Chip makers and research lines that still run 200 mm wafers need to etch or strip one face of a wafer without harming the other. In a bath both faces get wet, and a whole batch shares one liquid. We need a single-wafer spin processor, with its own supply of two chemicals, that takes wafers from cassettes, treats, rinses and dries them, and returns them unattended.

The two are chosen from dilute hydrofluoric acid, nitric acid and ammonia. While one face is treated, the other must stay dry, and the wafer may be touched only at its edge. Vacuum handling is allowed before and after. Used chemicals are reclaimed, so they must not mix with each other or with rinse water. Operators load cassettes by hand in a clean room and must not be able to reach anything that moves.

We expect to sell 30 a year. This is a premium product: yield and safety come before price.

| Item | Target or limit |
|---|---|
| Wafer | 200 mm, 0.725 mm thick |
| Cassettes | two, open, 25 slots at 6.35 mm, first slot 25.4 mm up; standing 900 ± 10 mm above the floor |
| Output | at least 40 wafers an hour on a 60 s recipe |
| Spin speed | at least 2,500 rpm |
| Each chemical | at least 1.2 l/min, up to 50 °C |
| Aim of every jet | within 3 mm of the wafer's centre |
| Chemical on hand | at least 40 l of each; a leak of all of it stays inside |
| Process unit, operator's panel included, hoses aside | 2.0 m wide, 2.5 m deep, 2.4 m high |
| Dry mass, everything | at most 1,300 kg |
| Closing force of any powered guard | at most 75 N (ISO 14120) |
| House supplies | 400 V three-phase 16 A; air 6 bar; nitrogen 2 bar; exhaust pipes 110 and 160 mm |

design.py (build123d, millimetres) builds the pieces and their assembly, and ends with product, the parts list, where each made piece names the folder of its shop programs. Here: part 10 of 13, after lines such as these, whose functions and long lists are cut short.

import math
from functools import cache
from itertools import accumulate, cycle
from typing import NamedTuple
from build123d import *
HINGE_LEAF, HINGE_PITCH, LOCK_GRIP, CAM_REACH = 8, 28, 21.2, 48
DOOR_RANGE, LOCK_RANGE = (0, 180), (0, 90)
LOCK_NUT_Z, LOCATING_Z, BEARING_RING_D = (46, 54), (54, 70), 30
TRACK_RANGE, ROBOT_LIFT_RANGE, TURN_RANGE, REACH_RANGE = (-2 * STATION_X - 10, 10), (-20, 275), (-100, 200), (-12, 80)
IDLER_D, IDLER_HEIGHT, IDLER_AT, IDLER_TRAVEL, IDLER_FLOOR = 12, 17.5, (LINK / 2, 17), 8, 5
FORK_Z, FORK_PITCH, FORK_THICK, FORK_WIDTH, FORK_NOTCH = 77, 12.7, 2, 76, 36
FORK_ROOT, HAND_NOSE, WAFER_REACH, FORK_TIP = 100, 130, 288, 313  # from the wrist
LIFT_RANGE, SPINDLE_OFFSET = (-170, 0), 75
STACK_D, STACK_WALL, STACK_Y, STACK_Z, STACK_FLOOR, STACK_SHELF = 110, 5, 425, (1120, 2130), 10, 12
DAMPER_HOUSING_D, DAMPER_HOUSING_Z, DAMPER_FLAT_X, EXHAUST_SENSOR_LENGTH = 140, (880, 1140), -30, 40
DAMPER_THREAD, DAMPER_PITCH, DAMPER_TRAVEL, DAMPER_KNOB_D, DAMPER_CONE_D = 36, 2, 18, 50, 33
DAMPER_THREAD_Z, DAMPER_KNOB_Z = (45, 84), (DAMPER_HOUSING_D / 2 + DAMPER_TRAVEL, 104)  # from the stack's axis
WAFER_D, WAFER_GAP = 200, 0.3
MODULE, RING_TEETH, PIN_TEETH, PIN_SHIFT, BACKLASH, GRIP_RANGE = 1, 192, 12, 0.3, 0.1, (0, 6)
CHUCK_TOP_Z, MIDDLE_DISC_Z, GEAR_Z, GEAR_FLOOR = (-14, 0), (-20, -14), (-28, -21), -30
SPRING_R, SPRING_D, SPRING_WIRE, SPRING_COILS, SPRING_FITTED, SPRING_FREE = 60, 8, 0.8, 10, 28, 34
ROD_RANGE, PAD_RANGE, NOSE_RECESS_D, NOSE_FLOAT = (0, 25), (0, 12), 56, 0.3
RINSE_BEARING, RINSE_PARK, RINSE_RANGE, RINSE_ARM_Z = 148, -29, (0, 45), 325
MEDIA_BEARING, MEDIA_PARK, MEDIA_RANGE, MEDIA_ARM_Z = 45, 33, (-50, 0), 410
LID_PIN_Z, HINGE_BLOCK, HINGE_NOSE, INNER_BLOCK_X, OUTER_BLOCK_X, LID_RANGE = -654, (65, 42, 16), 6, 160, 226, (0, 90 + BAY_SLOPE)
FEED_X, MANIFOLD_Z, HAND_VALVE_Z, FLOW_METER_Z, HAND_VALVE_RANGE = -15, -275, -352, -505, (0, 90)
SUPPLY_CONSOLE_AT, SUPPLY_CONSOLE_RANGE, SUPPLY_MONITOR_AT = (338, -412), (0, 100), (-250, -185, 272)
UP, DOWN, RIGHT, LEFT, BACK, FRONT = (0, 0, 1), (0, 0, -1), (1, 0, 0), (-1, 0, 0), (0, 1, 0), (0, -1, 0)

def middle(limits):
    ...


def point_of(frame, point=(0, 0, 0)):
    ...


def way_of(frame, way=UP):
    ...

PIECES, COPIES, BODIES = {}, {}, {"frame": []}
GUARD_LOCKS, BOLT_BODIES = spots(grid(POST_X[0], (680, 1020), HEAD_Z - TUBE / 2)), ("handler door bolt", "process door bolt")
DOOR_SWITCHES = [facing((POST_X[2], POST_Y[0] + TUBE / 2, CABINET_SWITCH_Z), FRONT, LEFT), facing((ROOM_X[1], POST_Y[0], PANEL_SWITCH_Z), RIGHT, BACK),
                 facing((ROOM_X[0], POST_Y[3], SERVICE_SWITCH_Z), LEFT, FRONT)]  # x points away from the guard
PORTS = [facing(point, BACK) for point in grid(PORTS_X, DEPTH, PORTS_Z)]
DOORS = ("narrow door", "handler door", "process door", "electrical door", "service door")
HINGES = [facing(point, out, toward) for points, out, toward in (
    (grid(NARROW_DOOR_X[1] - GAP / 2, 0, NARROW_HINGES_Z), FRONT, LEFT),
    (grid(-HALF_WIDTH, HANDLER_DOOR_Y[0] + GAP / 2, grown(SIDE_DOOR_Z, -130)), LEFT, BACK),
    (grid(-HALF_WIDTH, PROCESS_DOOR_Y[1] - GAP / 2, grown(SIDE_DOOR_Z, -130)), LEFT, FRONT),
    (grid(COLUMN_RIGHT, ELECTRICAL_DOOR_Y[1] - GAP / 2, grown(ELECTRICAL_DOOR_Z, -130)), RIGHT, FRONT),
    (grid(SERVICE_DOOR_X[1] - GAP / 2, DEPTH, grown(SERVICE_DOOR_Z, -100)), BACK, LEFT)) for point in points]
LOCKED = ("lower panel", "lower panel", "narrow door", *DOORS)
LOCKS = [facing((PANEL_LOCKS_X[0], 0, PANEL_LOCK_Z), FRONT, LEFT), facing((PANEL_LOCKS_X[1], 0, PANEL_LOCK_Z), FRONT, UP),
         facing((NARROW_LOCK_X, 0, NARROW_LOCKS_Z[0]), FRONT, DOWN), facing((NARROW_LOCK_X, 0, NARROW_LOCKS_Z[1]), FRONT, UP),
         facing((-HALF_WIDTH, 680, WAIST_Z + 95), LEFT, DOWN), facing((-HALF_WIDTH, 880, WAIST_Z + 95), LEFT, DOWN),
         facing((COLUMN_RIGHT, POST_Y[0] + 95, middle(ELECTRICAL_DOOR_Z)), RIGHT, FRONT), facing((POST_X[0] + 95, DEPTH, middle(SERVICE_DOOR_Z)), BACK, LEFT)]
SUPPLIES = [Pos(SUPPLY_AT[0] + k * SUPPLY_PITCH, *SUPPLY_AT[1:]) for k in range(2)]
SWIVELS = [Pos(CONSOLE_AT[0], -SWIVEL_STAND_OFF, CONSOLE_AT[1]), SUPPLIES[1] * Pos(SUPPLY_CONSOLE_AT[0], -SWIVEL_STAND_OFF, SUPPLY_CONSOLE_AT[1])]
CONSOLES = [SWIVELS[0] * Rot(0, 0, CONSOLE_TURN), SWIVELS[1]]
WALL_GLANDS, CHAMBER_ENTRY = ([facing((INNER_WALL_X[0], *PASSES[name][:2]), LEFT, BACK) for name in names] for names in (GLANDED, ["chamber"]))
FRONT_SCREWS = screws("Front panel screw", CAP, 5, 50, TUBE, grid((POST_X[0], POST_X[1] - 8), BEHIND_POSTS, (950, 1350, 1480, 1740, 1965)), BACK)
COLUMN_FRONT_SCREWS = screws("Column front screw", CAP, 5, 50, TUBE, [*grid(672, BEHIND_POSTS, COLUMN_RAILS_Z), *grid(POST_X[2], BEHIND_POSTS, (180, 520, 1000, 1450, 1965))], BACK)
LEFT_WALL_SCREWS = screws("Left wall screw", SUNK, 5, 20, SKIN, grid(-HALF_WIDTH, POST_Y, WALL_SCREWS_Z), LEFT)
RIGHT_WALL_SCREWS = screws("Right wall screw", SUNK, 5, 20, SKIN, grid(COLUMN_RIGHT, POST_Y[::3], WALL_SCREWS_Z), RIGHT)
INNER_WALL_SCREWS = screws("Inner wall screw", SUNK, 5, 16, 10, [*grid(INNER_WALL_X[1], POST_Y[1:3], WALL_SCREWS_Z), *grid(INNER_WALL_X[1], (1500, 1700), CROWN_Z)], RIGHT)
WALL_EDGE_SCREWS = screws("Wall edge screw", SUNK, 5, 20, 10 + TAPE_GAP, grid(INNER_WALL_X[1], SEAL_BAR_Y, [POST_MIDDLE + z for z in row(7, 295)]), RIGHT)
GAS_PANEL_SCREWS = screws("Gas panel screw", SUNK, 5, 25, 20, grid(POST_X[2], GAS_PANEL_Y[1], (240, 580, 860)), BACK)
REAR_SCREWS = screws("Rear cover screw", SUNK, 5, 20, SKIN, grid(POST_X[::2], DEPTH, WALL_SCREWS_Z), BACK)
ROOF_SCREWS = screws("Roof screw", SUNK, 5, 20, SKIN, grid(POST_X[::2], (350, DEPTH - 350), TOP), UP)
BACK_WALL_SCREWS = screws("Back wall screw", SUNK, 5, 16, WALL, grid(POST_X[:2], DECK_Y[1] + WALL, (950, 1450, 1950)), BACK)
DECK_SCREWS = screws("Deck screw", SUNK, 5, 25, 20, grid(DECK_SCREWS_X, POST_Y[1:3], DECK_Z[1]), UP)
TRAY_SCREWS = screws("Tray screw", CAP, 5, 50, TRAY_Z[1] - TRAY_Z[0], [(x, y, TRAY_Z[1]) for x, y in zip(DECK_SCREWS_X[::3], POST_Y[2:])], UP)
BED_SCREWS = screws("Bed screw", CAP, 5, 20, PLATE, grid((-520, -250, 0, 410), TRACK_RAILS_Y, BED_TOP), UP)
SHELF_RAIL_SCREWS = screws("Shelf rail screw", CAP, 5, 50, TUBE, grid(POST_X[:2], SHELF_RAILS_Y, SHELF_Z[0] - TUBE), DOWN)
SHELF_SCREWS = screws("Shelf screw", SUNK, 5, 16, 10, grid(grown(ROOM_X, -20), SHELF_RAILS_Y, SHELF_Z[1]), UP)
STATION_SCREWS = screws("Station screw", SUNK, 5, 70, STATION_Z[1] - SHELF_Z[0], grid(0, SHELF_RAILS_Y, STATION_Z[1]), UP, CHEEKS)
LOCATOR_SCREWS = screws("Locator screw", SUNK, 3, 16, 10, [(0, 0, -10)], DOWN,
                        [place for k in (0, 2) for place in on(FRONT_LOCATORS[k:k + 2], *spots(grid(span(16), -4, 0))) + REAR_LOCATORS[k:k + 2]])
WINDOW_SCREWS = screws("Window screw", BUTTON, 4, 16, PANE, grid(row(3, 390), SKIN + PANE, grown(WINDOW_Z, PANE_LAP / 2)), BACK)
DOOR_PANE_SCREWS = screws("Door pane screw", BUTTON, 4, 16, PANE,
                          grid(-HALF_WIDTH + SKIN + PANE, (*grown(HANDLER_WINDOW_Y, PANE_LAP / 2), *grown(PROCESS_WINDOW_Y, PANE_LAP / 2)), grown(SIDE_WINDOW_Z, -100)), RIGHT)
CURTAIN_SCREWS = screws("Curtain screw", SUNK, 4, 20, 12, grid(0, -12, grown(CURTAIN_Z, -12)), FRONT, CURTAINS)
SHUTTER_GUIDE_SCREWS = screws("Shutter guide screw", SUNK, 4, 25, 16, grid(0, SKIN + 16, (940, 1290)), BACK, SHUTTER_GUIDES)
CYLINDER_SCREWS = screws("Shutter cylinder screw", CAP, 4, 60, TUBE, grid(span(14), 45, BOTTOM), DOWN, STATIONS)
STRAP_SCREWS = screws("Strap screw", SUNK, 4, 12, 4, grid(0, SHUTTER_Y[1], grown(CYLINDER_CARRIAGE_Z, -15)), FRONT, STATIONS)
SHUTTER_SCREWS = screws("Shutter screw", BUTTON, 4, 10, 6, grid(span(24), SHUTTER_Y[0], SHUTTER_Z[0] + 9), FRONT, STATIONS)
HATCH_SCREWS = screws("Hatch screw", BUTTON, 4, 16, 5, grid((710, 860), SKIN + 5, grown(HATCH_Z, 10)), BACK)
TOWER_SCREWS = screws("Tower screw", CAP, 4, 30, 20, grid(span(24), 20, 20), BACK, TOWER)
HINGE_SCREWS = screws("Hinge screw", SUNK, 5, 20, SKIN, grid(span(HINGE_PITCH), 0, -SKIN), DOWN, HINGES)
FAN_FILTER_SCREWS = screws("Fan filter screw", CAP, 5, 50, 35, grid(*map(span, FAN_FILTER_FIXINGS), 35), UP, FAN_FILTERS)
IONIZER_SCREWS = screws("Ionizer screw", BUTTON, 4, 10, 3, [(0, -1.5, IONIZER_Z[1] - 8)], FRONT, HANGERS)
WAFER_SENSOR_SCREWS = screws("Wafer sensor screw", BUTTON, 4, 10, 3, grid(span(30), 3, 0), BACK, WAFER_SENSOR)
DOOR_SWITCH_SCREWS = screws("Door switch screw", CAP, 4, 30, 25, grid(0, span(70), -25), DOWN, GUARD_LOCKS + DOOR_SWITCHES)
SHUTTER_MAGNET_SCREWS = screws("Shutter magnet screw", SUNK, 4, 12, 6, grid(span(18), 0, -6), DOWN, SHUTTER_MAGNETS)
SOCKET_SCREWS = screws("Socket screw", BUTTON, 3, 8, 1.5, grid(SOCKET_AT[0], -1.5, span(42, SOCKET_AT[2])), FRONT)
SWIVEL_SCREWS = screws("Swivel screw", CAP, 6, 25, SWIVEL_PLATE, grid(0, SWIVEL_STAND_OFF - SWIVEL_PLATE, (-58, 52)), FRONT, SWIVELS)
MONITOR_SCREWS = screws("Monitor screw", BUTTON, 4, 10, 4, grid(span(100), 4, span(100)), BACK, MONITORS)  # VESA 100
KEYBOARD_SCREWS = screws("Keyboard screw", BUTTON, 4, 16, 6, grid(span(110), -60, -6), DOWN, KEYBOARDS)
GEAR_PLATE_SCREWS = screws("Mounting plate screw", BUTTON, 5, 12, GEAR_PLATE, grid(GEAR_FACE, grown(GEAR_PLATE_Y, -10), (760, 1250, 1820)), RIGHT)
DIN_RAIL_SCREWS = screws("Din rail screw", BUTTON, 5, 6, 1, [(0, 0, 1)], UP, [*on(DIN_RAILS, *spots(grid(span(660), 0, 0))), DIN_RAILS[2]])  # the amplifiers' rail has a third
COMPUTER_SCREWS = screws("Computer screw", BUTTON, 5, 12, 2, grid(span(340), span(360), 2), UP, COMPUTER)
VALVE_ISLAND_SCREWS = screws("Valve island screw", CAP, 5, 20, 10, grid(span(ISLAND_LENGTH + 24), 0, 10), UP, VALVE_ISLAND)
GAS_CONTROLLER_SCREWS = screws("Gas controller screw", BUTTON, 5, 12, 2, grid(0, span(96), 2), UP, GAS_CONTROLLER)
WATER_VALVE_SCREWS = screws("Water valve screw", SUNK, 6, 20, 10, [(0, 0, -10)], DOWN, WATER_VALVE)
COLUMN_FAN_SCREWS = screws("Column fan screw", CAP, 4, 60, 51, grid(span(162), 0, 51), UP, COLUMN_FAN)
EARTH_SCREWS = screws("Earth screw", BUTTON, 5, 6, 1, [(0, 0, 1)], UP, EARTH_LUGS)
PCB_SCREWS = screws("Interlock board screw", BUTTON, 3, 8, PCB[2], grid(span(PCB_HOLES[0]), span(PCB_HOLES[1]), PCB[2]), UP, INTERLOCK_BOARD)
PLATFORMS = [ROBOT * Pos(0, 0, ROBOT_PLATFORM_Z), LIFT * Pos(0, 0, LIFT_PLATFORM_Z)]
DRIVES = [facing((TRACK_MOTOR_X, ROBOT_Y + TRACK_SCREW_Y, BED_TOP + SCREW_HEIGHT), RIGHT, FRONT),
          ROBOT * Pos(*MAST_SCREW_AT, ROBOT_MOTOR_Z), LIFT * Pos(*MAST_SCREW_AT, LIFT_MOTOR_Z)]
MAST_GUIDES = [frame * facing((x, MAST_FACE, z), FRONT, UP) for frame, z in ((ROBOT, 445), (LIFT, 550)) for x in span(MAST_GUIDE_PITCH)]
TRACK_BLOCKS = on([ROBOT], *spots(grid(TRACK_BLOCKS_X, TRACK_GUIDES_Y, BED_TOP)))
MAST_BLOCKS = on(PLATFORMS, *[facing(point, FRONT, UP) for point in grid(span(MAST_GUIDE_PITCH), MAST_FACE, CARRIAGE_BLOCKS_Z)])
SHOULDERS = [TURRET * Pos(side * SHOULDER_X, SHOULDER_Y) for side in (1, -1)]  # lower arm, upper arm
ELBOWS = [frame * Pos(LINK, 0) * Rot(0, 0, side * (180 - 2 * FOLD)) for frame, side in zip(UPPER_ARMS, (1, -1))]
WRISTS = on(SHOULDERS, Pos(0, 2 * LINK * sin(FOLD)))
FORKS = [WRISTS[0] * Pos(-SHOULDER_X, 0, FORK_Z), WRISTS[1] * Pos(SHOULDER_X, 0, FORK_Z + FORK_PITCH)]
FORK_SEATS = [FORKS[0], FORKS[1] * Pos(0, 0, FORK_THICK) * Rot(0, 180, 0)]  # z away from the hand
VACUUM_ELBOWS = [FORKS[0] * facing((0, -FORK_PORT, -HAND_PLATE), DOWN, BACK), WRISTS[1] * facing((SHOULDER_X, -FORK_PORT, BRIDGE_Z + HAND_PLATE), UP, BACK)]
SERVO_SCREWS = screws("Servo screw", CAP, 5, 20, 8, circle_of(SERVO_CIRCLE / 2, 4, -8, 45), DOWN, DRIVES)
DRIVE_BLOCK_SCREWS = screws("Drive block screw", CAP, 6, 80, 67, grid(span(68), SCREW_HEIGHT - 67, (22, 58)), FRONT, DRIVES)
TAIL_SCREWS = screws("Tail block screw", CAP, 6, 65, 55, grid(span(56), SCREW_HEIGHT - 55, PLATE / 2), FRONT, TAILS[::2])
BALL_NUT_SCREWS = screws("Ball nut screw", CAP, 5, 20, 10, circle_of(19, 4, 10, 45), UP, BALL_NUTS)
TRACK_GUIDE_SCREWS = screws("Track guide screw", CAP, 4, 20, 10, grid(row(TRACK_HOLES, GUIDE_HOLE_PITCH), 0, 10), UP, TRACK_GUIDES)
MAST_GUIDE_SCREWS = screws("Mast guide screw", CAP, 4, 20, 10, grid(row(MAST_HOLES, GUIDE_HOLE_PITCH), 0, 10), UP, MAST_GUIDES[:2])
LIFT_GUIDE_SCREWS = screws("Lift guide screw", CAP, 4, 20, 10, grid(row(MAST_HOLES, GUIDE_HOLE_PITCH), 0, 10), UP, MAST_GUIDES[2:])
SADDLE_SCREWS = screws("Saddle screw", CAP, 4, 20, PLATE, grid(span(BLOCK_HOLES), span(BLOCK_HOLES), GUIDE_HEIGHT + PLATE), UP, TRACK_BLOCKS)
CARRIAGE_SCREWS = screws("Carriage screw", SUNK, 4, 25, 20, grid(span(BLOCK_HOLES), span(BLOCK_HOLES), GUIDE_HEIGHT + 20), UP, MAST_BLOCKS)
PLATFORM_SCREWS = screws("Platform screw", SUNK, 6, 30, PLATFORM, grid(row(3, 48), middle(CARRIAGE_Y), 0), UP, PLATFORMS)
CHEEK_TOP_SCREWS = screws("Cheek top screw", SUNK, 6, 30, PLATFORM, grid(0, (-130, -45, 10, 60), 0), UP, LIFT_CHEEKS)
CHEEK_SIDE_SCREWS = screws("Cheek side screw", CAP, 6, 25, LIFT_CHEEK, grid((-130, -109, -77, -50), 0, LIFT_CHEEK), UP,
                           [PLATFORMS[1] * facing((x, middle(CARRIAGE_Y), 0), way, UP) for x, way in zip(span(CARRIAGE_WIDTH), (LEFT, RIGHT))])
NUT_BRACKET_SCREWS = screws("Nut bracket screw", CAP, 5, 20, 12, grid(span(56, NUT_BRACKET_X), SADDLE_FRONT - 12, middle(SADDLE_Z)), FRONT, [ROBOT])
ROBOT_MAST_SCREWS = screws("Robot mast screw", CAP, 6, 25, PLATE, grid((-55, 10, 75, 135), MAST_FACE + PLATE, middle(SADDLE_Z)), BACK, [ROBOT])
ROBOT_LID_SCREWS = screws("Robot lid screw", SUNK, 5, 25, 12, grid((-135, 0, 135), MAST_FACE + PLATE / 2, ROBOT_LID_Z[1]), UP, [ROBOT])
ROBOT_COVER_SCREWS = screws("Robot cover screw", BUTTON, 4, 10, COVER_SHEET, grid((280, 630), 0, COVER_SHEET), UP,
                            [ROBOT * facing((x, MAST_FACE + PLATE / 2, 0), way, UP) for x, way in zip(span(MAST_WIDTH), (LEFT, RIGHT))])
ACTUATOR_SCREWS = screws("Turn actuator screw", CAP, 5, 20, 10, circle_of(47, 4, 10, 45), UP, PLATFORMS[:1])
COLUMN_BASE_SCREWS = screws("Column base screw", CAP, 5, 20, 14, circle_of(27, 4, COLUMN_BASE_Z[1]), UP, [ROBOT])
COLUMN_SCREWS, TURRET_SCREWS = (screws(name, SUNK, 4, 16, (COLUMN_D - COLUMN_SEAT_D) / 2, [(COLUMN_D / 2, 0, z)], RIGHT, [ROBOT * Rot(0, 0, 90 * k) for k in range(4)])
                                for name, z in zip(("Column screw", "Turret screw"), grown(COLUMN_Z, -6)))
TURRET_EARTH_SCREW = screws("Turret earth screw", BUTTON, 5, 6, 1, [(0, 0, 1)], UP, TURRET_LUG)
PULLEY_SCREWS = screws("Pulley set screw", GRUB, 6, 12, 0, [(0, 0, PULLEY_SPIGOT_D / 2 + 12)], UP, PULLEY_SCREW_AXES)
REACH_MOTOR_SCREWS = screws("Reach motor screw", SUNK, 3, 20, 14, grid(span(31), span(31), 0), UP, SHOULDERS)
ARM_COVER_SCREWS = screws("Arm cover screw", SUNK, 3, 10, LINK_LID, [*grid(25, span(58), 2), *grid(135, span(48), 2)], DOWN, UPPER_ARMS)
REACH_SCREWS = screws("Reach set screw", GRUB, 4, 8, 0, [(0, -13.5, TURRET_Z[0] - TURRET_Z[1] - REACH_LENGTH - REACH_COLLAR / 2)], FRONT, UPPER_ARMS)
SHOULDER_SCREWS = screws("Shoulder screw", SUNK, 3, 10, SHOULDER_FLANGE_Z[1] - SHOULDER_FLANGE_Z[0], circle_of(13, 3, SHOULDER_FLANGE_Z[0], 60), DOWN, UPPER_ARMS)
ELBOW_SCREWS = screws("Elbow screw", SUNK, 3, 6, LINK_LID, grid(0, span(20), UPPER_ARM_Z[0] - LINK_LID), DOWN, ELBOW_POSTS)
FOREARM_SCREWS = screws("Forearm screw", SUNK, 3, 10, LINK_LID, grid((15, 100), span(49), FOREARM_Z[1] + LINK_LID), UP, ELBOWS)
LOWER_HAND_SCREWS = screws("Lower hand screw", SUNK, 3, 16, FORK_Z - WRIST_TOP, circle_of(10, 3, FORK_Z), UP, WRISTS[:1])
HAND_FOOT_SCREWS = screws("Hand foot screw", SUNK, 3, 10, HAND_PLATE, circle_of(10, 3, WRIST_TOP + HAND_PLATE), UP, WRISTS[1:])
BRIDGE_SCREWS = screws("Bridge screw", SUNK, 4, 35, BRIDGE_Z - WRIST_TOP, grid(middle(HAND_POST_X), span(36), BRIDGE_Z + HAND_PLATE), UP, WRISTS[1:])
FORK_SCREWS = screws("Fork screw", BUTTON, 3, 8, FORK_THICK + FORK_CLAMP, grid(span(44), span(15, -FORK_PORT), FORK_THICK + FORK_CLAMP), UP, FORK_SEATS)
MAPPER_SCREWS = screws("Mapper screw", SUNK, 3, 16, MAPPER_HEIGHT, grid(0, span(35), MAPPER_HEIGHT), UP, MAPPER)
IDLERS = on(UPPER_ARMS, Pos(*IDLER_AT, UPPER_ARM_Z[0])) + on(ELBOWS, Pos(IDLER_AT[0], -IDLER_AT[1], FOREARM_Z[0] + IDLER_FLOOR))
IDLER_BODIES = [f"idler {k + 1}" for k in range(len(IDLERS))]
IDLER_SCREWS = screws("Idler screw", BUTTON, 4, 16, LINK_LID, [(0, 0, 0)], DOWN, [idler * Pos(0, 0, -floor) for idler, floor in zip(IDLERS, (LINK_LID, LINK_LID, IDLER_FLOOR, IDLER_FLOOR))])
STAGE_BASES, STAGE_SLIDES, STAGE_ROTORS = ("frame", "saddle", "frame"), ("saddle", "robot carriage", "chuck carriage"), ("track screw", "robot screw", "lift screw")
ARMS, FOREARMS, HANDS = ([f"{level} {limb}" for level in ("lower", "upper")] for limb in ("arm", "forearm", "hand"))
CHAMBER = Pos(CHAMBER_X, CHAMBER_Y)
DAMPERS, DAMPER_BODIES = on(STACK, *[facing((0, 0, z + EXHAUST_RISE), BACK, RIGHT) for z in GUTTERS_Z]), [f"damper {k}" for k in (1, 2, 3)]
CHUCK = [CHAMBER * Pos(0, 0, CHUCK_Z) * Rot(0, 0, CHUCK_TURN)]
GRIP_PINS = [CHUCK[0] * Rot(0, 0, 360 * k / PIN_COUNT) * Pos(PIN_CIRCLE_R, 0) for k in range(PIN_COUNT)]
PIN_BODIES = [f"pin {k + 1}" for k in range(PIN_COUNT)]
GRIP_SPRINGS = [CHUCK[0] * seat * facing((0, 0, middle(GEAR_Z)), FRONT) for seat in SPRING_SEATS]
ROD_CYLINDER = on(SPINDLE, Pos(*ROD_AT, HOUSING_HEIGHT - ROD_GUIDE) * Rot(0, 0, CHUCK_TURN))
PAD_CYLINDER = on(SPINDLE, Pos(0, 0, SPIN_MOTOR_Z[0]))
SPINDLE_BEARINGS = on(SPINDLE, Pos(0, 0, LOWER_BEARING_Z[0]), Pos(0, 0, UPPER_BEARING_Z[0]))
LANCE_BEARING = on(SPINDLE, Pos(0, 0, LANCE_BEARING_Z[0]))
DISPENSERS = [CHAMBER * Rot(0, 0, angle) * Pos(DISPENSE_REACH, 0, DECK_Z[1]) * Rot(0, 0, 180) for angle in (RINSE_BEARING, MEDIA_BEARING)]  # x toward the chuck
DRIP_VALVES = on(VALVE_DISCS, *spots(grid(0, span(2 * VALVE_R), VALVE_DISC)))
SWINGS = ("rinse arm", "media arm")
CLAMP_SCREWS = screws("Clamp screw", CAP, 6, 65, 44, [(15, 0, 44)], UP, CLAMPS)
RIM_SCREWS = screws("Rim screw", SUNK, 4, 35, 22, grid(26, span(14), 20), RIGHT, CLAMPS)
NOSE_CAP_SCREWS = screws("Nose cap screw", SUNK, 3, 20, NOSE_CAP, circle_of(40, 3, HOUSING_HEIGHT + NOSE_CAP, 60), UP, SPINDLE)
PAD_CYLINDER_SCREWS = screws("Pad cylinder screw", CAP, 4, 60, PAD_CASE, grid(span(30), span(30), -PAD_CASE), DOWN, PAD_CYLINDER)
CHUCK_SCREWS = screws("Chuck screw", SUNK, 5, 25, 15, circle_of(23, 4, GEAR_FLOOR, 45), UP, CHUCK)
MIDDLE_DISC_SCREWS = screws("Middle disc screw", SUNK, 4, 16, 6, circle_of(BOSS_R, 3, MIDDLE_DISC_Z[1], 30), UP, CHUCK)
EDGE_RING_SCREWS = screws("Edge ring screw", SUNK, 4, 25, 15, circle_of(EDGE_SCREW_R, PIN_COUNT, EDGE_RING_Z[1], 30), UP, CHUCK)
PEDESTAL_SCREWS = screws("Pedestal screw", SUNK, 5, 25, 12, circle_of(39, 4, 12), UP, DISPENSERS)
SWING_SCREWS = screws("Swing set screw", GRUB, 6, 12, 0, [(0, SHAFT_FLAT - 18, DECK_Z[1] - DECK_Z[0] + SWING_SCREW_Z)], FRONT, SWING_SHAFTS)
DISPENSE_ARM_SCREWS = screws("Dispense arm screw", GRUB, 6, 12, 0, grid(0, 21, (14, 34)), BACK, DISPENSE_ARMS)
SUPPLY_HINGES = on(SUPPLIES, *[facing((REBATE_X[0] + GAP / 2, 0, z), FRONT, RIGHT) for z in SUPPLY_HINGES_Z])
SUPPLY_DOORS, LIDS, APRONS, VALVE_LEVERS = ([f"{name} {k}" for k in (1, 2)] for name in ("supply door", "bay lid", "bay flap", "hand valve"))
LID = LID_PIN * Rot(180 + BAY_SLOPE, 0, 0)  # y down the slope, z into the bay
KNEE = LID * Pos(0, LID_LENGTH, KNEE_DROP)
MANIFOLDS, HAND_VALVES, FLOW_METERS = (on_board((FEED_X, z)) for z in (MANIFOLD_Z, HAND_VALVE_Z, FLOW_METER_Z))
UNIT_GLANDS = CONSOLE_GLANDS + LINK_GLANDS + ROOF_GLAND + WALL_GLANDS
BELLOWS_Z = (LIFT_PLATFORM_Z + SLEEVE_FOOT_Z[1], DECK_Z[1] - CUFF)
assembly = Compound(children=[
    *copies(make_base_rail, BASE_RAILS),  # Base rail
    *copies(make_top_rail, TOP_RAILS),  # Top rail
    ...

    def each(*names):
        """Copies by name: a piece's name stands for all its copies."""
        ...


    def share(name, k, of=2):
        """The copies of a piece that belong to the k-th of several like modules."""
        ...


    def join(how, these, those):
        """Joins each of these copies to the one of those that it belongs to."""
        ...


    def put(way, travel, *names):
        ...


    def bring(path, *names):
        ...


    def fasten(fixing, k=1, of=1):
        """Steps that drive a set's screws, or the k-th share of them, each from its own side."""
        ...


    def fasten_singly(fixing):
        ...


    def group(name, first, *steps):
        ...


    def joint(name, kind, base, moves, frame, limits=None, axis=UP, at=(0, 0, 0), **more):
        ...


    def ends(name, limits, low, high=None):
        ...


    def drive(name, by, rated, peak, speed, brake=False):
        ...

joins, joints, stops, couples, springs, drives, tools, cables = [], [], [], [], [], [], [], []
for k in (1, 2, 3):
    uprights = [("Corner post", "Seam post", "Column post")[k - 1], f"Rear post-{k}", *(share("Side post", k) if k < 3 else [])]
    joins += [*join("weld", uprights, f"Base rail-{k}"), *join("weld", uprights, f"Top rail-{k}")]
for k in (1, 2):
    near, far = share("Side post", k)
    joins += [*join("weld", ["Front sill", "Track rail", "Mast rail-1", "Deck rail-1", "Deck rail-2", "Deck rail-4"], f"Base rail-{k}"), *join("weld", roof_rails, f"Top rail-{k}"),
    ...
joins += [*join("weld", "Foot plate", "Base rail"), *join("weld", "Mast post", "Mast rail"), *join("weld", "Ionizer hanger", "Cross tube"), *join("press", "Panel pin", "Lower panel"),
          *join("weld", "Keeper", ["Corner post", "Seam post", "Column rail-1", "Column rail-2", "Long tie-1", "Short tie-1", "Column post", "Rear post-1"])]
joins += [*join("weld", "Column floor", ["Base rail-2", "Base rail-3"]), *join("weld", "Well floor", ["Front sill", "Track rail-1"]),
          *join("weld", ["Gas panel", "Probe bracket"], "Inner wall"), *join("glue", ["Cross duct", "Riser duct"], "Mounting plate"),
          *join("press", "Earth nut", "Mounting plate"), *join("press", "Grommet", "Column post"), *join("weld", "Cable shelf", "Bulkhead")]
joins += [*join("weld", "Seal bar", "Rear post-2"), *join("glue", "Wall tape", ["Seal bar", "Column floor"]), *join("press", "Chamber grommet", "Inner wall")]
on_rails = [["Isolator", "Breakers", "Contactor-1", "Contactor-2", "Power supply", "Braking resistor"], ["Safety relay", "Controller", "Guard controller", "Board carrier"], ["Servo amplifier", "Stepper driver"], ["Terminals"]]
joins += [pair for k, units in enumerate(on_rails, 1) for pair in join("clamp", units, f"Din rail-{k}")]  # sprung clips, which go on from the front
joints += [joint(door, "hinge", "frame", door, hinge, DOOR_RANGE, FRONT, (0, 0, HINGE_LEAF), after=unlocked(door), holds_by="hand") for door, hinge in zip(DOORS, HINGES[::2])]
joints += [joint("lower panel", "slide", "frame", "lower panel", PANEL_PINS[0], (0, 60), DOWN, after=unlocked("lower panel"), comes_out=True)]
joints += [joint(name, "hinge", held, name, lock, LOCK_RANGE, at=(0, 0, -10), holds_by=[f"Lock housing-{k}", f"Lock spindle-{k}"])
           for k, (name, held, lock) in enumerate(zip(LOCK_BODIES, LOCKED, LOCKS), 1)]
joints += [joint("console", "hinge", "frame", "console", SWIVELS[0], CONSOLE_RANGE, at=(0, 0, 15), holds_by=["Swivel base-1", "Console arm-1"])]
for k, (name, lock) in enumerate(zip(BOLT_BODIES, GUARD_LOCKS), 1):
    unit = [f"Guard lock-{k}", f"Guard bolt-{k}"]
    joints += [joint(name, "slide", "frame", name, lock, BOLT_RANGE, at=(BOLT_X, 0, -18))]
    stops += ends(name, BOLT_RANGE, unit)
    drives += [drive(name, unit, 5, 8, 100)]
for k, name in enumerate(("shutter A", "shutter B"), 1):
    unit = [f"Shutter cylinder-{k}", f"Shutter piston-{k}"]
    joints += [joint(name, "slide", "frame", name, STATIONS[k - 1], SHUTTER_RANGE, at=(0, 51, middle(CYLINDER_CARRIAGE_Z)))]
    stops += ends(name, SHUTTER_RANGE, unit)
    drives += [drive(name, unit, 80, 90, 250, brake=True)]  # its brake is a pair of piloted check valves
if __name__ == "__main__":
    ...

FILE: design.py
    def lock_steps(body):
        return [step for k, (held, lock) in enumerate(zip(LOCKED, LOCKS), 1) if held == body for step in (
            put(way_of(lock), 40, f"Lock housing-{k}", f"Lock spindle-{k}"), put(way_of(lock, DOWN), 45, f"Lock cam-{k}"), put(way_of(lock, DOWN), 52, COPIES["Cam screw"][k - 1]))]

    def door_steps(k, actuator=None, pane=None):
        """A door is hung in its wall on the bench."""
        out, inward = way_of(HINGES[2 * k - 1]), way_of(HINGES[2 * k - 1], DOWN)
        glazed = [put(inward, 20, pane), *fasten(DOOR_PANE_SCREWS, k - 1, 2)] if pane else []
        guarded = [put(inward, 20, actuator)] if actuator else []
        return [*[put(out, 30, f"Hinge base-{n}", f"Hinge leaf-{n}") for n in (2 * k - 1, 2 * k)], put(inward, 60, DOORS[k - 1].capitalize()),
                *fasten(HINGE_SCREWS, k, len(DOORS)), *glazed, *guarded]

    def switch_screws(*units):
        return [step for k in units for step in fasten(DOOR_SWITCH_SCREWS, k, len(GUARD_LOCKS + DOOR_SWITCHES))]

    def shutter_steps(k):
        return [group(f"shutter {k}", f"Shutter-{k}", put(BACK, 20, f"Door magnet-{k + 4}"), *fasten(SHUTTER_MAGNET_SCREWS, k, 2)), put(DOWN, 500, f"@shutter {k}")]

    def console_steps(k, arm, keyboard):
        return [put(FRONT, 300, f"Swivel base-{k}", arm), *fasten(SWIVEL_SCREWS, k, 2), put(way_of(CONSOLES[k - 1], FRONT), 200, f"Monitor-{k}", f"Screen-{k}"),
                *fasten(MONITOR_SCREWS, k, 2), put(way_of(CONSOLES[k - 1], FRONT), 200, *keyboard), *fasten(KEYBOARD_SCREWS, k, 2)]

    def station_steps(k):
        return [group(f"station {k}", f"Station plate-{k}", put(UP, 30, *share("Front locator", k), *share("Rear locator", k)), *fasten(LOCATOR_SCREWS, k, 2), put(DOWN, 40, f"Cassette switch-{k}")),
                bring([(0, 0, 2), (0, -300, 0)], f"@station {k}"), *fasten(STATION_SCREWS, k, 2)]

    skin_order = [
        put(LEFT, 1300, "Shelf rail"), *fasten(SHELF_RAIL_SCREWS), put(FRONT, 300, "Shelf"), *fasten(SHELF_SCREWS), put(UP, 1300, "Station cheek"), *station_steps(1), *station_steps(2),
        *[put(FRONT, 100, f"Shutter cylinder-{k}", f"Shutter piston-{k}") for k in (1, 2)], *fasten(CYLINDER_SCREWS), put(FRONT, 60, "Shutter strap"), *fasten(STRAP_SCREWS),
        bring([(0, 0, -80), (0, -1200, 0)], "Ionizer"), *fasten(IONIZER_SCREWS), bring([(0, 30, 0), (0, 0, -200), (0, -1200, 0)], "Wafer sensor"), *fasten(WAFER_SENSOR_SCREWS),
        bring([(0, 30, 0), (100, 0, 0)], "Door switch-1"), bring([(-30, 0, 0), (0, -150, 0)], "Door switch-2"), put(BACK, 60, "Door switch-3"), *switch_screws(3, 4, 5),
        group("load panel", "Load panel", put(BACK, 30, "Shutter guide"), *fasten(SHUTTER_GUIDE_SCREWS), *shutter_steps(1), *shutter_steps(2),
              put(FRONT, 30, "Light curtain"), *fasten(CURTAIN_SCREWS), put(BACK, 30, "Guard switch-5", "Guard switch-6"),
              put(FRONT, 30, "Stop legend-1"), put(FRONT, 70, "Stop button-1"), put(BACK, 60, "Control nut-1")),
        put(FRONT, 80, "@load panel"), *fasten(SHUTTER_SCREWS),
        group("window panel", "Window panel", put(BACK, 30, "Window"), *fasten(WINDOW_SCREWS)), put(FRONT, 80, "@window panel"), *fasten(FRONT_SCREWS),
        put(RIGHT, 30, "Wall tape"),
        group("inner wall", "Inner wall", put(LEFT, 20, "Chamber grommet", *COPIES["Cable gland"][:len(UNIT_GLANDS)][-len(WALL_GLANDS):])),
        bring([(100, 0, 0), (0, 0, 2000)], "@inner wall"), *fasten(INNER_WALL_SCREWS), *fasten(WALL_EDGE_SCREWS),
        bring([(-60, 0, 0), (0, 400, 0)], "Probe bracket", "Water valve"), *fasten(WATER_VALVE_SCREWS), bring([(0, 0, 220), (0, 400, 0)], "Leak sensor-1"),
        group("column front", "Column front", put(BACK, 40, "Hatch"), *fasten(HATCH_SCREWS), put(FRONT, 40, "Tower body", "Blue tier", "Green tier", "Amber tier", "Red tier"), *fasten(TOWER_SCREWS),
              put(FRONT, 100, "Keyboard socket", "Cable gland-1", "Cable gland-2"), *fasten(SOCKET_SCREWS), *door_steps(1)),
        put(FRONT, 80, "@column front"), *fasten_singly(COLUMN_FRONT_SCREWS), *lock_steps(DOORS[0]), *console_steps(1, "Console arm", ["Keyboard", "Trackball"]),

        group("gas panel", "Gas panel", put(BACK, 80, "Regulator")), bring([(0, 60, 0), (0, 0, 20), (320, 0, 0)], "@gas panel"), *fasten(GAS_PANEL_SCREWS),
        group("lower panel", "Lower panel", put(BACK, 30, "Panel pin", "Guard magnet-2")), put(FRONT, 400, "@lower panel"), *lock_steps("lower panel"),
        group("left wall", "Left wall", *door_steps(2, "Guard striker-1", "Handler pane"), *door_steps(3, "Guard striker-2", "Process pane")),
        put(LEFT, 60, "@left wall"), *fasten(LEFT_WALL_SCREWS), *lock_steps(DOORS[1]), *lock_steps(DOORS[2]),
        *[bring([(0, 12, 0), (100, 20, 0), (0, 0, 300)], f"Guard lock-{k}", f"Guard bolt-{k}") for k in (1, 2)],
        bring([(0, 0, -32), (100, 32, 0), (0, 0, 400)], *COPIES["Door switch screw"][:2 * len(GUARD_LOCKS)]),
        group("switchgear", "Mounting plate", put(LEFT, 10, "Earth nut"), put(RIGHT, 20, "Din rail"), *fasten(DIN_RAIL_SCREWS), *[put(BACK, 700, *units) for units in on_rails],
              put(RIGHT, 200, "Interlock board", "Riser duct"), put(RIGHT, 200, "Cross duct"), *fasten(PCB_SCREWS)),
        bring([(30, 0, 0), (0, 60, 0), (290, 0, 0)], "@switchgear"), *fasten(GEAR_PLATE_SCREWS), put(RIGHT, 320, "Computer", "Valve island", "Gas controller"),
        *fasten(COMPUTER_SCREWS), *fasten(VALVE_ISLAND_SCREWS), *fasten(GAS_CONTROLLER_SCREWS),
        bring([(0, 0, 20), (320, 0, 0)], "Earth lug-1", "Earth lug-2"), bring([(0, 0, 20), (320, 0, 0)], COPIES["Earth screw"][1]), *fasten(EARTH_SCREWS, 1, 2), put(DOWN, 50, "Mains gland"),
        group("right wall", "Right wall", *door_steps(4, "Guard magnet-1"), put(RIGHT, 40, "Isolator handle"), put(LEFT, 30, "Control nut-2")),
        put(RIGHT, 60, "@right wall"), *fasten(RIGHT_WALL_SCREWS), *lock_steps(DOORS[3]),
        group("rear cover", "Rear cover", put(FRONT, 30, "Column fan"), *fasten(COLUMN_FAN_SCREWS), *door_steps(5, "Guard magnet-3"),
              put(BACK, 60, *COPIES["Port union"][:len(PORTS)], "Cable gland-3", "Cable gland-4"), put(FRONT, 50, "Drain manifold")),
        put(BACK, 200, "@rear cover"), *fasten(REAR_SCREWS), *lock_steps(DOORS[4]), put(RIGHT, 100, "Mains plug"),
        put(UP, 150, "Roof"), *fasten(ROOF_SCREWS), put(UP, 150, "Fan filter", "Cable gland-5"), *fasten(FAN_FILTER_SCREWS)]

    # ---- Stages and robot
    joints += [joint("track", "slide", "frame", "saddle", TRACK_BLOCKS[0], TRACK_RANGE, RIGHT),
               joint("robot lift", "slide", "saddle", "robot carriage", MAST_BLOCKS[0], ROBOT_LIFT_RANGE, RIGHT),
               joint("chuck lift", "slide", "frame", "chuck carriage", MAST_BLOCKS[4], LIFT_RANGE, RIGHT),
               joint("robot turn", "hinge", "robot carriage", "column", PLATFORMS[0], TURN_RANGE)]
    stops += [*ends("track", TRACK_RANGE, ["Saddle-1", "Buffer-1"], ["Saddle-1", "Buffer-2"]),
              *ends("robot lift", ROBOT_LIFT_RANGE, ["Carriage-1", "Buffer-3"], ["Robot platform-1", "Buffer-4"]),
              *ends("chuck lift", LIFT_RANGE, ["Carriage-2", "Buffer-5"], ["Lift platform-1", "Buffer-6"])]
    stages = [("track", "Track", ["Track motor case-1", "Track motor shaft-1"], 10), ("robot lift", "Robot", ["Lift motor case-1", "Lift motor shaft-1"], 5),
              ("chuck lift", "Lift", ["Lift motor case-2", "Lift motor shaft-2"], 5)]
    for k, (axis, kit, motor, lead) in enumerate(stages, 1):
        joints += [joint(STAGE_ROTORS[k - 1], "hinge", STAGE_BASES[k - 1], STAGE_ROTORS[k - 1], DRIVES[k - 1], at=(0, 0, middle(LOCATING_Z)))]
        couples += [{"follows": STAGE_ROTORS[k - 1], "drive": axis, "ratio": -360 / lead, "between": [f"{kit} ball screw-1", f"{kit} ball nut-1"], "unit": True}]
        drives += [drive(axis, motor, 3500 / lead, 10000 / lead, 50 * lead, brake=k > 1)]  # 0.64 and 1.9 N m at 3000 rpm, 90% efficient
        joins += [*join("press", share("Screw bearing inner", k, 3), f"{kit} ball screw"),
                  *join("press", share("Screw bearing outer", k, 3), [f"Drive block-{k}", f"Drive block-{k}", ("Tail block-1", "Robot lid", "Tail block-2")[k - 1]])]
    drives += [drive("robot turn", ["Turn actuator case-1", "Turn actuator output-1"], 16, 34, 240)]
    for k, level in enumerate(("lower", "upper"), 1):
        out, back = (DOWN, UP) if level == "lower" else (UP, DOWN)
        joints += [joint(f"{level} reach", "hinge", "column", f"{level} arm", SHOULDERS[k - 1], REACH_RANGE, out, (0, 0, 13)),
                   joint(f"{level} elbow", "hinge", f"{level} arm", f"{level} forearm", ELBOWS[k - 1], None, back, (0, 0, 30)),
                   joint(f"{level} wrist", "hinge", f"{level} forearm", f"{level} hand", WRISTS[k - 1], None, out, (0, 0, 52))]
        couples += [{"follows": f"{level} elbow", "drive": f"{level} reach", "ratio": 2, "between": [f"Elbow pulley-{k}", f"Shoulder pulley-{k}"], "belt": f"Drive band-{k}", "planet": True},
                    {"follows": f"{level} wrist", "drive": f"{level} elbow", "ratio": 0.5, "between": [f"Wrist pulley-{k}", f"Forearm pulley-{k}"], "belt": f"Drive band-{k + 2}", "planet": True}]
        drives += [drive(f"{level} reach", [f"Reach motor case-{k}", f"Reach motor shaft-{k}"], 3.5, 8, 240)]
        tools += [{"on": f"Fork-{k}", "at": point_of(FORKS[k - 1], (0, -WAFER_REACH, FORK_THICK)), "payload_kg": 0.1}]
    joints += [joint(name, "hinge", limb, name, idler, at=(0, 0, IDLER_HEIGHT / 2)) for name, limb, idler in zip(IDLER_BODIES, ARMS + FOREARMS, IDLERS)]
    joins += [*join("glue", "Fork cover", "Fork"), *join("glue", each("Arm bearing inner")[4:], "Forearm"),
              *join("press", "Arm bearing outer", [*sorted(each("Shoulder pulley") * 2), "Wrist pulley"]), *join("press", each("Arm bearing inner")[:4], "Shoulder shaft"),
              *join("press", "Elbow bearing outer", "Upper arm"), *join("press", "Elbow bearing inner", "Elbow pulley"),
              *join("press", "Elbow pulley", "Forearm"), *join("press", "Elbow post", "Forearm pulley")]

    def bearing(way, travel, kind, k):
        return put(way, travel, f"{kind} bearing inner-{k}", f"{kind} bearing outer-{k}")

    def screw_drive_steps(k):
        _, kit, motor, _ = stages[k - 1]
        along, behind, off = (way_of(DRIVES[k - 1], way) for way in (UP, DOWN, FRONT))
        return [group(f"drive {k}", f"Drive block-{k}", bearing(along, 30, "Screw", 3 * k - 2), bearing(along, 30, "Screw", 3 * k - 1), put(along, 30, f"Bearing ring-{k}")),
                put(off, 200, f"@drive {k}"), *fasten(DRIVE_BLOCK_SCREWS, k, 3),
                put(along, 900, f"{kit} ball screw", f"{kit} ball nut"), *fasten(BALL_NUT_SCREWS, k, 3), bearing(along, 300, "Screw", 3 * k),
                put(behind, 500, f"Screw nut-{k}"), put(behind, 500, f"Coupling-{k}"), put(behind, 500, *motor), *fasten(SERVO_SCREWS, k, 3), put(off, 40, *share("Coupling screw", k, 3))]

    def mast_steps(k, fixing, plate, *bracing):
        return [put(way_of(MAST_GUIDES[2 * k - 1]), 40, *share("Mast guide", k)), *fasten(fixing), put(UP, 500, *share("Guide block", k + 1, 3)),
                put(way_of(MAST_GUIDES[2 * k - 1]), 60, f"Carriage-{k}"), *fasten(CARRIAGE_SCREWS, k, 2), put(UP, 400, plate), *fasten(PLATFORM_SCREWS, k, 2), *bracing,
                put(way_of(MAST_GUIDES[2 * k - 1]), 320, *share("Buffer", k + 1, 3)), *screw_drive_steps(k + 1)]

    def idler_steps(k):
        return [put(UP, 30, f"Idler axle-{k}", f"Idler roller-{k}"), *fasten(IDLER_SCREWS, k, len(IDLERS))]

    def arm_steps(k):
        """The elbow pulley is pressed into the forearm on the bench, and the two into the elbow's bearing while an anvil still reaches its inner ring."""
        return [group(f"arm {k}", f"Upper arm-{k}", bearing(UP, 30, "Elbow", k), put(DOWN, 50, f"Shoulder shaft-{k}"), *fasten(SHOULDER_SCREWS, k, 2),
                      group(f"forearm {k}", f"Forearm-{k}", put(DOWN, 30, f"Elbow pulley-{k}")), put(UP, 50, f"@forearm {k}"),
                      put(DOWN, 170, f"Drive band-{k}"), bearing(DOWN, 170, "Arm", 2 * k), bearing(DOWN, 170, "Arm", 2 * k - 1),
                      put(DOWN, 170, f"Shoulder pulley-{k}"), group(f"arm cover {k}", f"Arm cover-{k}", put(UP, 20, f"Elbow post-{k}"), *fasten(ELBOW_SCREWS, k, 2), *idler_steps(k)),
                      put(DOWN, 200, f"@arm cover {k}"), *fasten(ARM_COVER_SCREWS, k, 2), put(UP, 30, f"Forearm pulley-{k}"),
                      bearing(UP, 30, "Arm", k + 4), put(UP, 30, f"Drive band-{k + 2}"), put(UP, 30, f"Wrist pulley-{k}"), *idler_steps(k + 2),
                      put(UP, 30, f"Wrist bush-{k}"), put(UP, 30, f"Forearm lid-{k}"), *fasten(FOREARM_SCREWS, k, 2)),
                put(UP, 220, f"@arm {k}"), *fasten(REACH_SCREWS, k, 2), *[put(way_of(PULLEY_SCREWS.places[n]), 30, COPIES["Pulley set screw"][n]) for n in (2 * k - 2, 2 * k - 1)]]

    def hand_group(k, plate):
        outward = way_of(FORK_SEATS[k - 1])
        return group(f"hand {k}", plate, group(f"fork {k}", f"Fork-{k}", put(DOWN, 10, f"Fork cover-{k}")), put(outward, 20, f"@fork {k}"), put(outward, 20, f"Fork clamp-{k}"),
                     *fasten(FORK_SCREWS, k, 2), put(way_of(VACUUM_ELBOWS[k - 1]), 20, f"Vacuum elbow-{k}"))

    robot_order = [
        group("robot", "Track bed", put(UP, 40, "Track guide"), *fasten(TRACK_GUIDE_SCREWS), put(RIGHT, 400, *share("Guide block", 1, 3)),
              put(UP, 40, "Saddle"), *fasten(SADDLE_SCREWS), put(UP, 80, "Nut bracket"), *fasten(NUT_BRACKET_SCREWS), *screw_drive_steps(1),
              bring([(10, 0, 0), (0, 0, 300)], "Tail block-1"), *fasten(TAIL_SCREWS, 1, 2), put(UP, 80, "Buffer-1", "Buffer-2"),
              group("robot lift", "Robot mast", *mast_steps(1, MAST_GUIDE_SCREWS, "Robot platform"), put(BACK, 20, "Cable clamp-2"), put(FRONT, 20, "Cable clamp-3")),
              put(UP, 100, "@robot lift"), *fasten(ROBOT_MAST_SCREWS),
              put(UP, 450, "Turn actuator case", "Turn actuator output"), *fasten(ACTUATOR_SCREWS),
              group("column", "Robot column", put(DOWN, 20, "Column base"), *fasten(COLUMN_SCREWS)), put(UP, 320, "@column"), *fasten(COLUMN_BASE_SCREWS),
              put(UP, 620, "Robot cover"), *fasten(ROBOT_COVER_SCREWS), put(UP, 120, "Robot lid"), *fasten(ROBOT_LID_SCREWS),
              group("turret", "Turret", *[put(DOWN, 40, f"Reach motor case-{k}", f"Reach motor shaft-{k}") for k in (1, 2)], *fasten(REACH_MOTOR_SCREWS),
                    put(DOWN, 20, "Earth lug-3"), *fasten(TURRET_EARTH_SCREW), *arm_steps(1), *arm_steps(2)),
              put(UP, 150, "@turret"), *fasten(TURRET_SCREWS), put(UP, 30, "Hand foot"), *fasten(HAND_FOOT_SCREWS),
              hand_group(1, "Lower hand"), put(UP, 30, "@hand 1"), *fasten(LOWER_HAND_SCREWS), put(UP, 30, "Hand post"),
              hand_group(2, "Hand bridge"), put(UP, 30, "@hand 2"), *fasten(BRIDGE_SCREWS), put(UP, 30, "Mapping sensor"), *fasten(MAPPER_SCREWS)),
        bring([(0, 0, 10), (0, -700, 0)], "@robot"), *fasten(BED_SCREWS),
        group("chuck lift", "Lift mast", *mast_steps(2, LIFT_GUIDE_SCREWS, "Lift platform", put(BACK, 300, "Lift cheek"), *fasten(CHEEK_SIDE_SCREWS), *fasten(CHEEK_TOP_SCREWS)),
              bring([(0, 0, 10), (0, 100, 0)], "Tail block-2"), *fasten(TAIL_SCREWS, 2, 2)),
        bring([(0, 0, 800), (0, 1100, 0)], "@chuck lift"), bring([(0, 26, 0), (0, 0, 60), (0, 1100, 0)], "Lift mast screw"), put(BACK, 1100, "Mast post screw")]

    # ---- Chamber; PP is hot-gas welded
    joins += [*join("weld", "Drum", "Collector floor"), *join("weld", "Parking cup", "Collector lid"), *join("weld", ["Stack bottom", "Exhaust stack", "Exhaust pipe"], "Damper housing"),
              *join("weld", ["Niche wall", "Stack shelf"], "Back wall"), *join("weld", "Niche wall", ["Wing wall", "Narrow wing wall"]),
              *join("press", "Drain pipe", "Gutter"), *join("press", "Drain grommet", "Drum"), *join("weld", "Drain elbow", "Drain pipe"),
              *join("weld", "Exhaust spout", ["Drum", "Exhaust stack"]), *join("clamp", "Exhaust sleeve", share("Exhaust spout", 1)), *join("clamp", "Exhaust sleeve", "Exhaust pipe"),
              *join("clamp", "Bellows clamp", ["Spindle sleeve", "Collector floor"]), *join("press", "Nose seal", "Nose cap"), *join("press", "Sleeve wiper", "Collector floor"),
              *join("press", "Lance bearing outer", "Spindle"), *join("press", "Lance bush", "Lance bearing inner"),
              *join("weld", "Spindle sleeve", "Nose cap"), *join("press", "Rod wiper", "Nose cap"), *join("press", "Vacuum capillary", "Wafer pad"), *join("crimp", "Gas tee", "Vacuum capillary"),
              *join("press", "Spindle bearing outer", "Spindle housing"), *join("press", ["Spindle bearing inner", "Nose bearing inner"], "Spindle"),
              *join("press", "Gas lance", "Wafer pad"), *join("press", "Gear bearing inner", "Chuck body"), *join("press", "Gear bearing outer", "Ring gear"),
              *join("press", "Swing bearing outer", "Pedestal"), *join("press", "Valve disc", "Media shaft"),
              *[pair for piece in ("Swing bearing inner", "Drip cap") for pair in join("press", piece, ["Rinse shaft", "Media shaft"])]]
    joints += [joint("spin", "hinge", "chuck carriage", "chuck", SPINDLE_BEARINGS[1]),
               joint("grip", "hinge", "chuck", "ring gear", CHUCK[0], GRIP_RANGE, at=(0, 0, middle(GEAR_Z))),
               joint("lance guide", "hinge", "chuck", "lance guide", LANCE_BEARING[0], at=(0, 0, 2.5)),
               *[joint(name, "hinge", "chuck", name, pin, at=(0, 0, -7)) for name, pin in zip(PIN_BODIES, GRIP_PINS)],
               joint("locking rod", "slide", "chuck carriage", "locking rod", ROD_CYLINDER[0], ROD_RANGE),
               joint("wafer pad", "slide", "chuck carriage", "wafer pad", PAD_CYLINDER[0], PAD_RANGE, at=(0, 0, -34)),
               *[joint(name, "hinge", "frame", name, pivot, limits, at=(0, 0, 6)) for name, pivot, limits in zip(SWINGS, DISPENSERS, (RINSE_RANGE, MEDIA_RANGE))]]
    damper_range = [360 * travel / DAMPER_PITCH for travel in (-DAMPER_TRAVEL, DAMPER_HOUSING_D / 2 - DAMPER_THREAD_Z[0] + DAMPER_PITCH)]  # from home until off its thread
    for k, (name, place) in enumerate(zip(DAMPER_BODIES, DAMPERS), 1):
        joints += [joint(name, "screw", "frame", name, place, damper_range, at=(0, 0, STACK_D / 2), pitch=DAMPER_PITCH, comes_out=True, holds_by=[f"Damper set screw-{k}", f"Damper-{k}"])]
        stops += [{"joint": name, "at": damper_range[0], "between": [f"Damper-{k}", "Damper housing-1"]}]
    couples += [{"follows": name, "drive": "grip", "ratio": -RING_TEETH / PIN_TEETH, "between": [f"Grip pin-{k}", "Ring gear-1"]} for k, name in enumerate(PIN_BODIES, 1)]
    stops += [*ends("grip", GRIP_RANGE, ["Ring gear-1", "Chuck body-1"]), *ends("locking rod", ROD_RANGE, ["Rod piston-1", "Rod cylinder-1"]),
              *ends("wafer pad", PAD_RANGE, ["Pad piston-1", "Pad cylinder-1"])]
    springs += [{"copy": f"Grip spring-{k}", "from": ["chuck", point_of(seat)], "to": ["ring gear", point_of(seat, (0, 0, SPRING_FITTED))]} for k, seat in enumerate(GRIP_SPRINGS, 1)]
    springs += [{"copy": "Bellows-1", "from": ["chuck carriage", point_of(CHAMBER, (0, 0, BELLOWS_Z[0]))], "to": ["frame", point_of(CHAMBER, (0, 0, BELLOWS_Z[1]))]}]  # a seal that stretches and bears no weight
    drives += [drive("spin", ["Spin motor case-1", "Spin motor rotor-1"], 2.4, 7.1, 18000), drive("locking rod", ["Rod cylinder-1", "Rod piston-1"], 28, 32, 100),
               drive("wafer pad", ["Pad cylinder-1", "Pad piston-1"], 80, 90, 30),
               *[drive(name, [f"Swing motor case-{k}", f"Swing motor shaft-{k}"], 8, 10, 90) for k, name in enumerate(SWINGS, 1)]]
    tools += [{"on": "Chuck top-1", "at": point_of(CHUCK[0], (0, 0, WAFER_GAP)), "payload_kg": 0.1}]

    def lowered(rise, *names):
        """In from the rear and down onto its place."""
        return bring([(0, 0, rise), (0, 1200, 0)], *names)

    def dispenser_steps(k, shaft, nozzles, *valves):
        return [group(f"dispenser {k}", f"Pedestal-{k}", bearing(DOWN, 30, "Swing", 2 * k - 1), bearing(UP, 30, "Swing", 2 * k), put(UP, 300, shaft)),
                lowered(40, f"@dispenser {k}"), *fasten(PEDESTAL_SCREWS, k, 2), lowered(-85, f"Swing motor case-{k}", f"Swing motor shaft-{k}"), lowered(-160, *share("Swing motor screw", k)),
                bring([[60 * v for v in way_of(SWING_SCREWS.places[k - 1])], (0, 0, 500), (0, 1200, 0)], *share("Swing set screw", k)),
                lowered(260, f"Drip cap-{k}"), *valves, group(f"dispense arm {k}", f"Dispense arm-{k}", put(DOWN, 80, nozzles), put(UP, 30, *share("Flare nut", k)))]

    def valve_steps(k):
        outward = way_of(DRIP_VALVES[k - 1], (0, 30 * (-1) ** k, 0))
        return [group(f"valve {k}", f"Suck back valve-{k}", put(DOWN, 20, f"Valve nut-{k}")), bring([outward, (0, 0, 200), (0, 1200, 0)], f"@valve {k}")]

    chamber_order = [
        lowered(10, "Drip tray"), *fasten(TRAY_SCREWS), group("deck", "Deck", put(DOWN, 30, "Sump union-3")), lowered(40, "@deck"), lowered(30, "Deck cover"), *fasten(DECK_SCREWS),
        group("spindle", "Spindle housing", group("rod", "Locking rod", put(DOWN, 20, "Rod cylinder", "Rod piston"), put(UP, 90, "Rod guide")),
              bring([(0, 0, -30), (100, 0, 0)], "@rod"), put(UP, 30, "Preload spring"),
              group("shaft", "Spindle", bearing(UP, 20, "Lance", 1), put(UP, 20, "Lance bush"),
                                                    group("nose", "Nose cap", put(DOWN, 10, "Spindle sleeve"), put(UP, 10, "Nose seal", "Rod wiper")), put(DOWN, 450, "@nose"), bearing(DOWN, 450, "Nose", 1)), put(UP, 480, "@shaft"),
              *fasten(NOSE_CAP_SCREWS), bearing(DOWN, 160, "Spindle", 1), put(DOWN, 160, "Spindle nut"), put(UP, 330, "Bellows clamp-1")),
        lowered(260, "@spindle"), lowered(-160, "Spindle housing screw"), lowered(-170, "Bellows nipple"),
        lowered(-140, "Spin motor case", "Spin motor rotor"), lowered(-160, "Spin motor screw"),
        *[bring([(80 * side, 0, 0), (0, 0, -60), (0, 1200, 0)], copy) for side, copy in zip((1, -1), COPIES["Rotor set screw"])],
        lowered(-20, "Pad cylinder", "Pad piston"), *fasten(PAD_CYLINDER_SCREWS),
        *dispenser_steps(1, "Rinse shaft", "Rinse nozzle"),
        *dispenser_steps(2, "Media shaft", "Media nozzle", lowered(200, "Valve disc-1"), lowered(200, "Valve disc-2"), *[step for k in (1, 2, 3, 4) for step in valve_steps(k)]),
        group("bowl", "Collector floor", put(UP, 30, "Sleeve wiper"), put(UP, 30, "Drum"), put(BACK, 60, *share("Exhaust spout", 1), "Drain grommet"), put(BACK, 40, "Exhaust sleeve"),
              put(DOWN, 30, "Bellows clamp-2"), put(DOWN, 30, "Bellows"), put(DOWN, 30, "Sump union-1")),  # the lower cuff is clamped last, under the deck
        lowered(560, "@bowl"), lowered(480, "Collector clamp"), *fasten(CLAMP_SCREWS), *fasten(RIM_SCREWS),
        *[step for k in (1, 2, 3) for step in (group(f"level {k}", f"Gutter-{k}", put(DOWN, 20, f"Gutter seal-{k}")), lowered(470, f"@level {k}"))],
        group("lid", "Collector lid", put(UP, 30, "Parking cup"), put(DOWN, 20, "Gutter seal-4")), lowered(290, "@lid"), lowered(270, "Collector lid screw"),
        lowered(270, "Chuck body"), *fasten(CHUCK_SCREWS), lowered(270, "Gear bearing inner", "Gear bearing outer"), lowered(270, "Ring gear"), lowered(270, "Grip spring"),
        lowered(270, "Grip pin"), lowered(270, "Hub seal"), lowered(270, "Middle disc"), *fasten(MIDDLE_DISC_SCREWS), lowered(270, "Chamber seal"), lowered(270, "Chuck top"),
        lowered(270, "Edge ring"), *fasten(EDGE_RING_SCREWS), group("lance", "Wafer pad", put(DOWN, 20, "Vacuum capillary"), put(DOWN, 620, "Gas lance")),
        lowered(640, "@lance"), lowered(-50, "Gas tee"),
        lowered(200, "@dispense arm 1"), lowered(200, "@dispense arm 2"), *fasten(DISPENSE_ARM_SCREWS),
        put(LEFT, 1300, "Back wall"), *fasten(BACK_WALL_SCREWS), bring([(0, -60, 0), (0, 0, 1200)], "Niche wall"), put(UP, 1200, "Wing wall", "Narrow wing wall"),
        put(UP, 1200, "Deck sensor"), put(BACK, 450, "Stack shelf"),
        *[step for k in (1, 2, 3) for step in (group(f"drain {k}", f"Drain pipe-{k}", put(BACK, 30, f"Drain elbow-{k}")), put(BACK, 650, f"@drain {k}"))],
        group("stack", "Damper housing", put(DOWN, 40, "Stack bottom"), put(DOWN, 40, "Sump union-2"), put(UP, 40, "Exhaust stack"), put(FRONT, 60, "Exhaust pipe"),
              put(BACK, 110, "Damper"), put(LEFT, 40, "Damper set screw", *share("Exhaust spout", 2)), put(RIGHT, 30, "Exhaust sensor")),
        bring([(0, 60, 0), (0, 0, 1200)], "@stack")]

    # ---- Supply cabinets; PP is hot-gas welded, PVC solvent-cemented
    fronts, sides = ["Supply front", "Console cabinet front"], each("Supply end", "Supply side")
    in_box = ["Box terminals", "Zone controller", "Contactor-3", "Box breakers", "Box power supply"]
    joins += [*[pair for piece in (sides, "Supply top", "Supply floor", "Left bay side", "Right bay side", "Bay floor") for pair in join("weld", piece, fronts)],
              *[pair for piece in ("Left bay side", "Right bay side", "Bay front", "Bay divider", "Lance quiver") for pair in join("weld", piece, "Bay floor")],
              *[pair for piece in ("Tank bottom", "Tank lid", "Sensor strip", "Sight tube") for pair in join("weld", piece, "Tank shell")],
              *join("weld", sides, "Supply top"), *join("weld", sides, "Supply floor"), *join("weld", sides, "Sump wall"), *join("weld", "Sump wall", "Supply floor"),
              *join("weld", "Exhaust stub", "Supply top"), *join("weld", "Control box", fronts),
              *join("weld", "Bay front", "Left bay side"), *join("weld", "Bay front", "Right bay side"), *join("weld", "Lance rack", "Right bay side"),
              *join("weld", "Tank bottom", "Supply floor"), *join("weld", "Valve board", "Supply top"), *join("weld", "Valve board", sides[1::2]),
              *join("weld", "Pump shelf", sides[1::2]), *join("weld", "Gusset", ["Pump shelf", "Side shelf"]),
              *join("weld", "Gusset", [*sides[1::2], sides[3]]), *join("clamp", in_box, "Box rail"),  # sprung clips
              *join("weld", ["Switch box top", "Switch box floor", "Switch box back", "Side shelf"], sides[3]),
              *join("weld", ["Switch box top", "Switch box floor", "Switch box back"], "Switch box side"), *join("glue", "Drip strip", "Supply door"),
              *join("press", "Dispense head", ["Lance rack-1", "Lance rack-1", "Lance rack-2"]),  # stowed, and pulled out for use
              *join("press", "Lid pin", ["Bar block", "Knee block"])]
    joints += [joint("supply console", "hinge", "frame", "supply console", SWIVELS[1], SUPPLY_CONSOLE_RANGE, at=(0, 0, 15), holds_by=["Swivel base-2", "Supply console arm-1"])]

    for k, supply in enumerate(SUPPLIES):
        aside = {"supply console": SUPPLY_CONSOLE_RANGE[1]} if k else {}
        ledge = [f"Bay flap-{k + 1}", f"Left bay side-{k + 1}"]
        joints += [joint(SUPPLY_DOORS[k], "hinge", "frame", SUPPLY_DOORS[k], SUPPLY_HINGES[2 * k], DOOR_RANGE, FRONT, (0, 0, HINGE_LEAF), after=aside, holds_by="hand"),
                   joint(LIDS[k], "hinge", "frame", LIDS[k], supply * LID, LID_RANGE, LEFT, (OUTER_BLOCK_X, 0, 0), after=aside, holds_by="hand"),
                   joint(APRONS[k], "hinge", LIDS[k], APRONS[k], supply * KNEE, LID_RANGE, RIGHT, (OUTER_BLOCK_X, 0, 0), after={**aside, LIDS[k]: LID_RANGE[1]}, holds_by=ledge),  # rests on the bay's sides, shut or folded
                   joint(VALVE_LEVERS[k], "hinge", "frame", VALVE_LEVERS[k], HAND_VALVES[k], HAND_VALVE_RANGE, at=(0, 0, 75), holds_by=[f"Hand valve-{k + 1}", f"Hand valve lever-{k + 1}"])]
        stops += [{"joint": APRONS[k], "at": 0, "between": [f"Bay flap-{k + 1}", f"Bay lid-{k + 1}"]}]
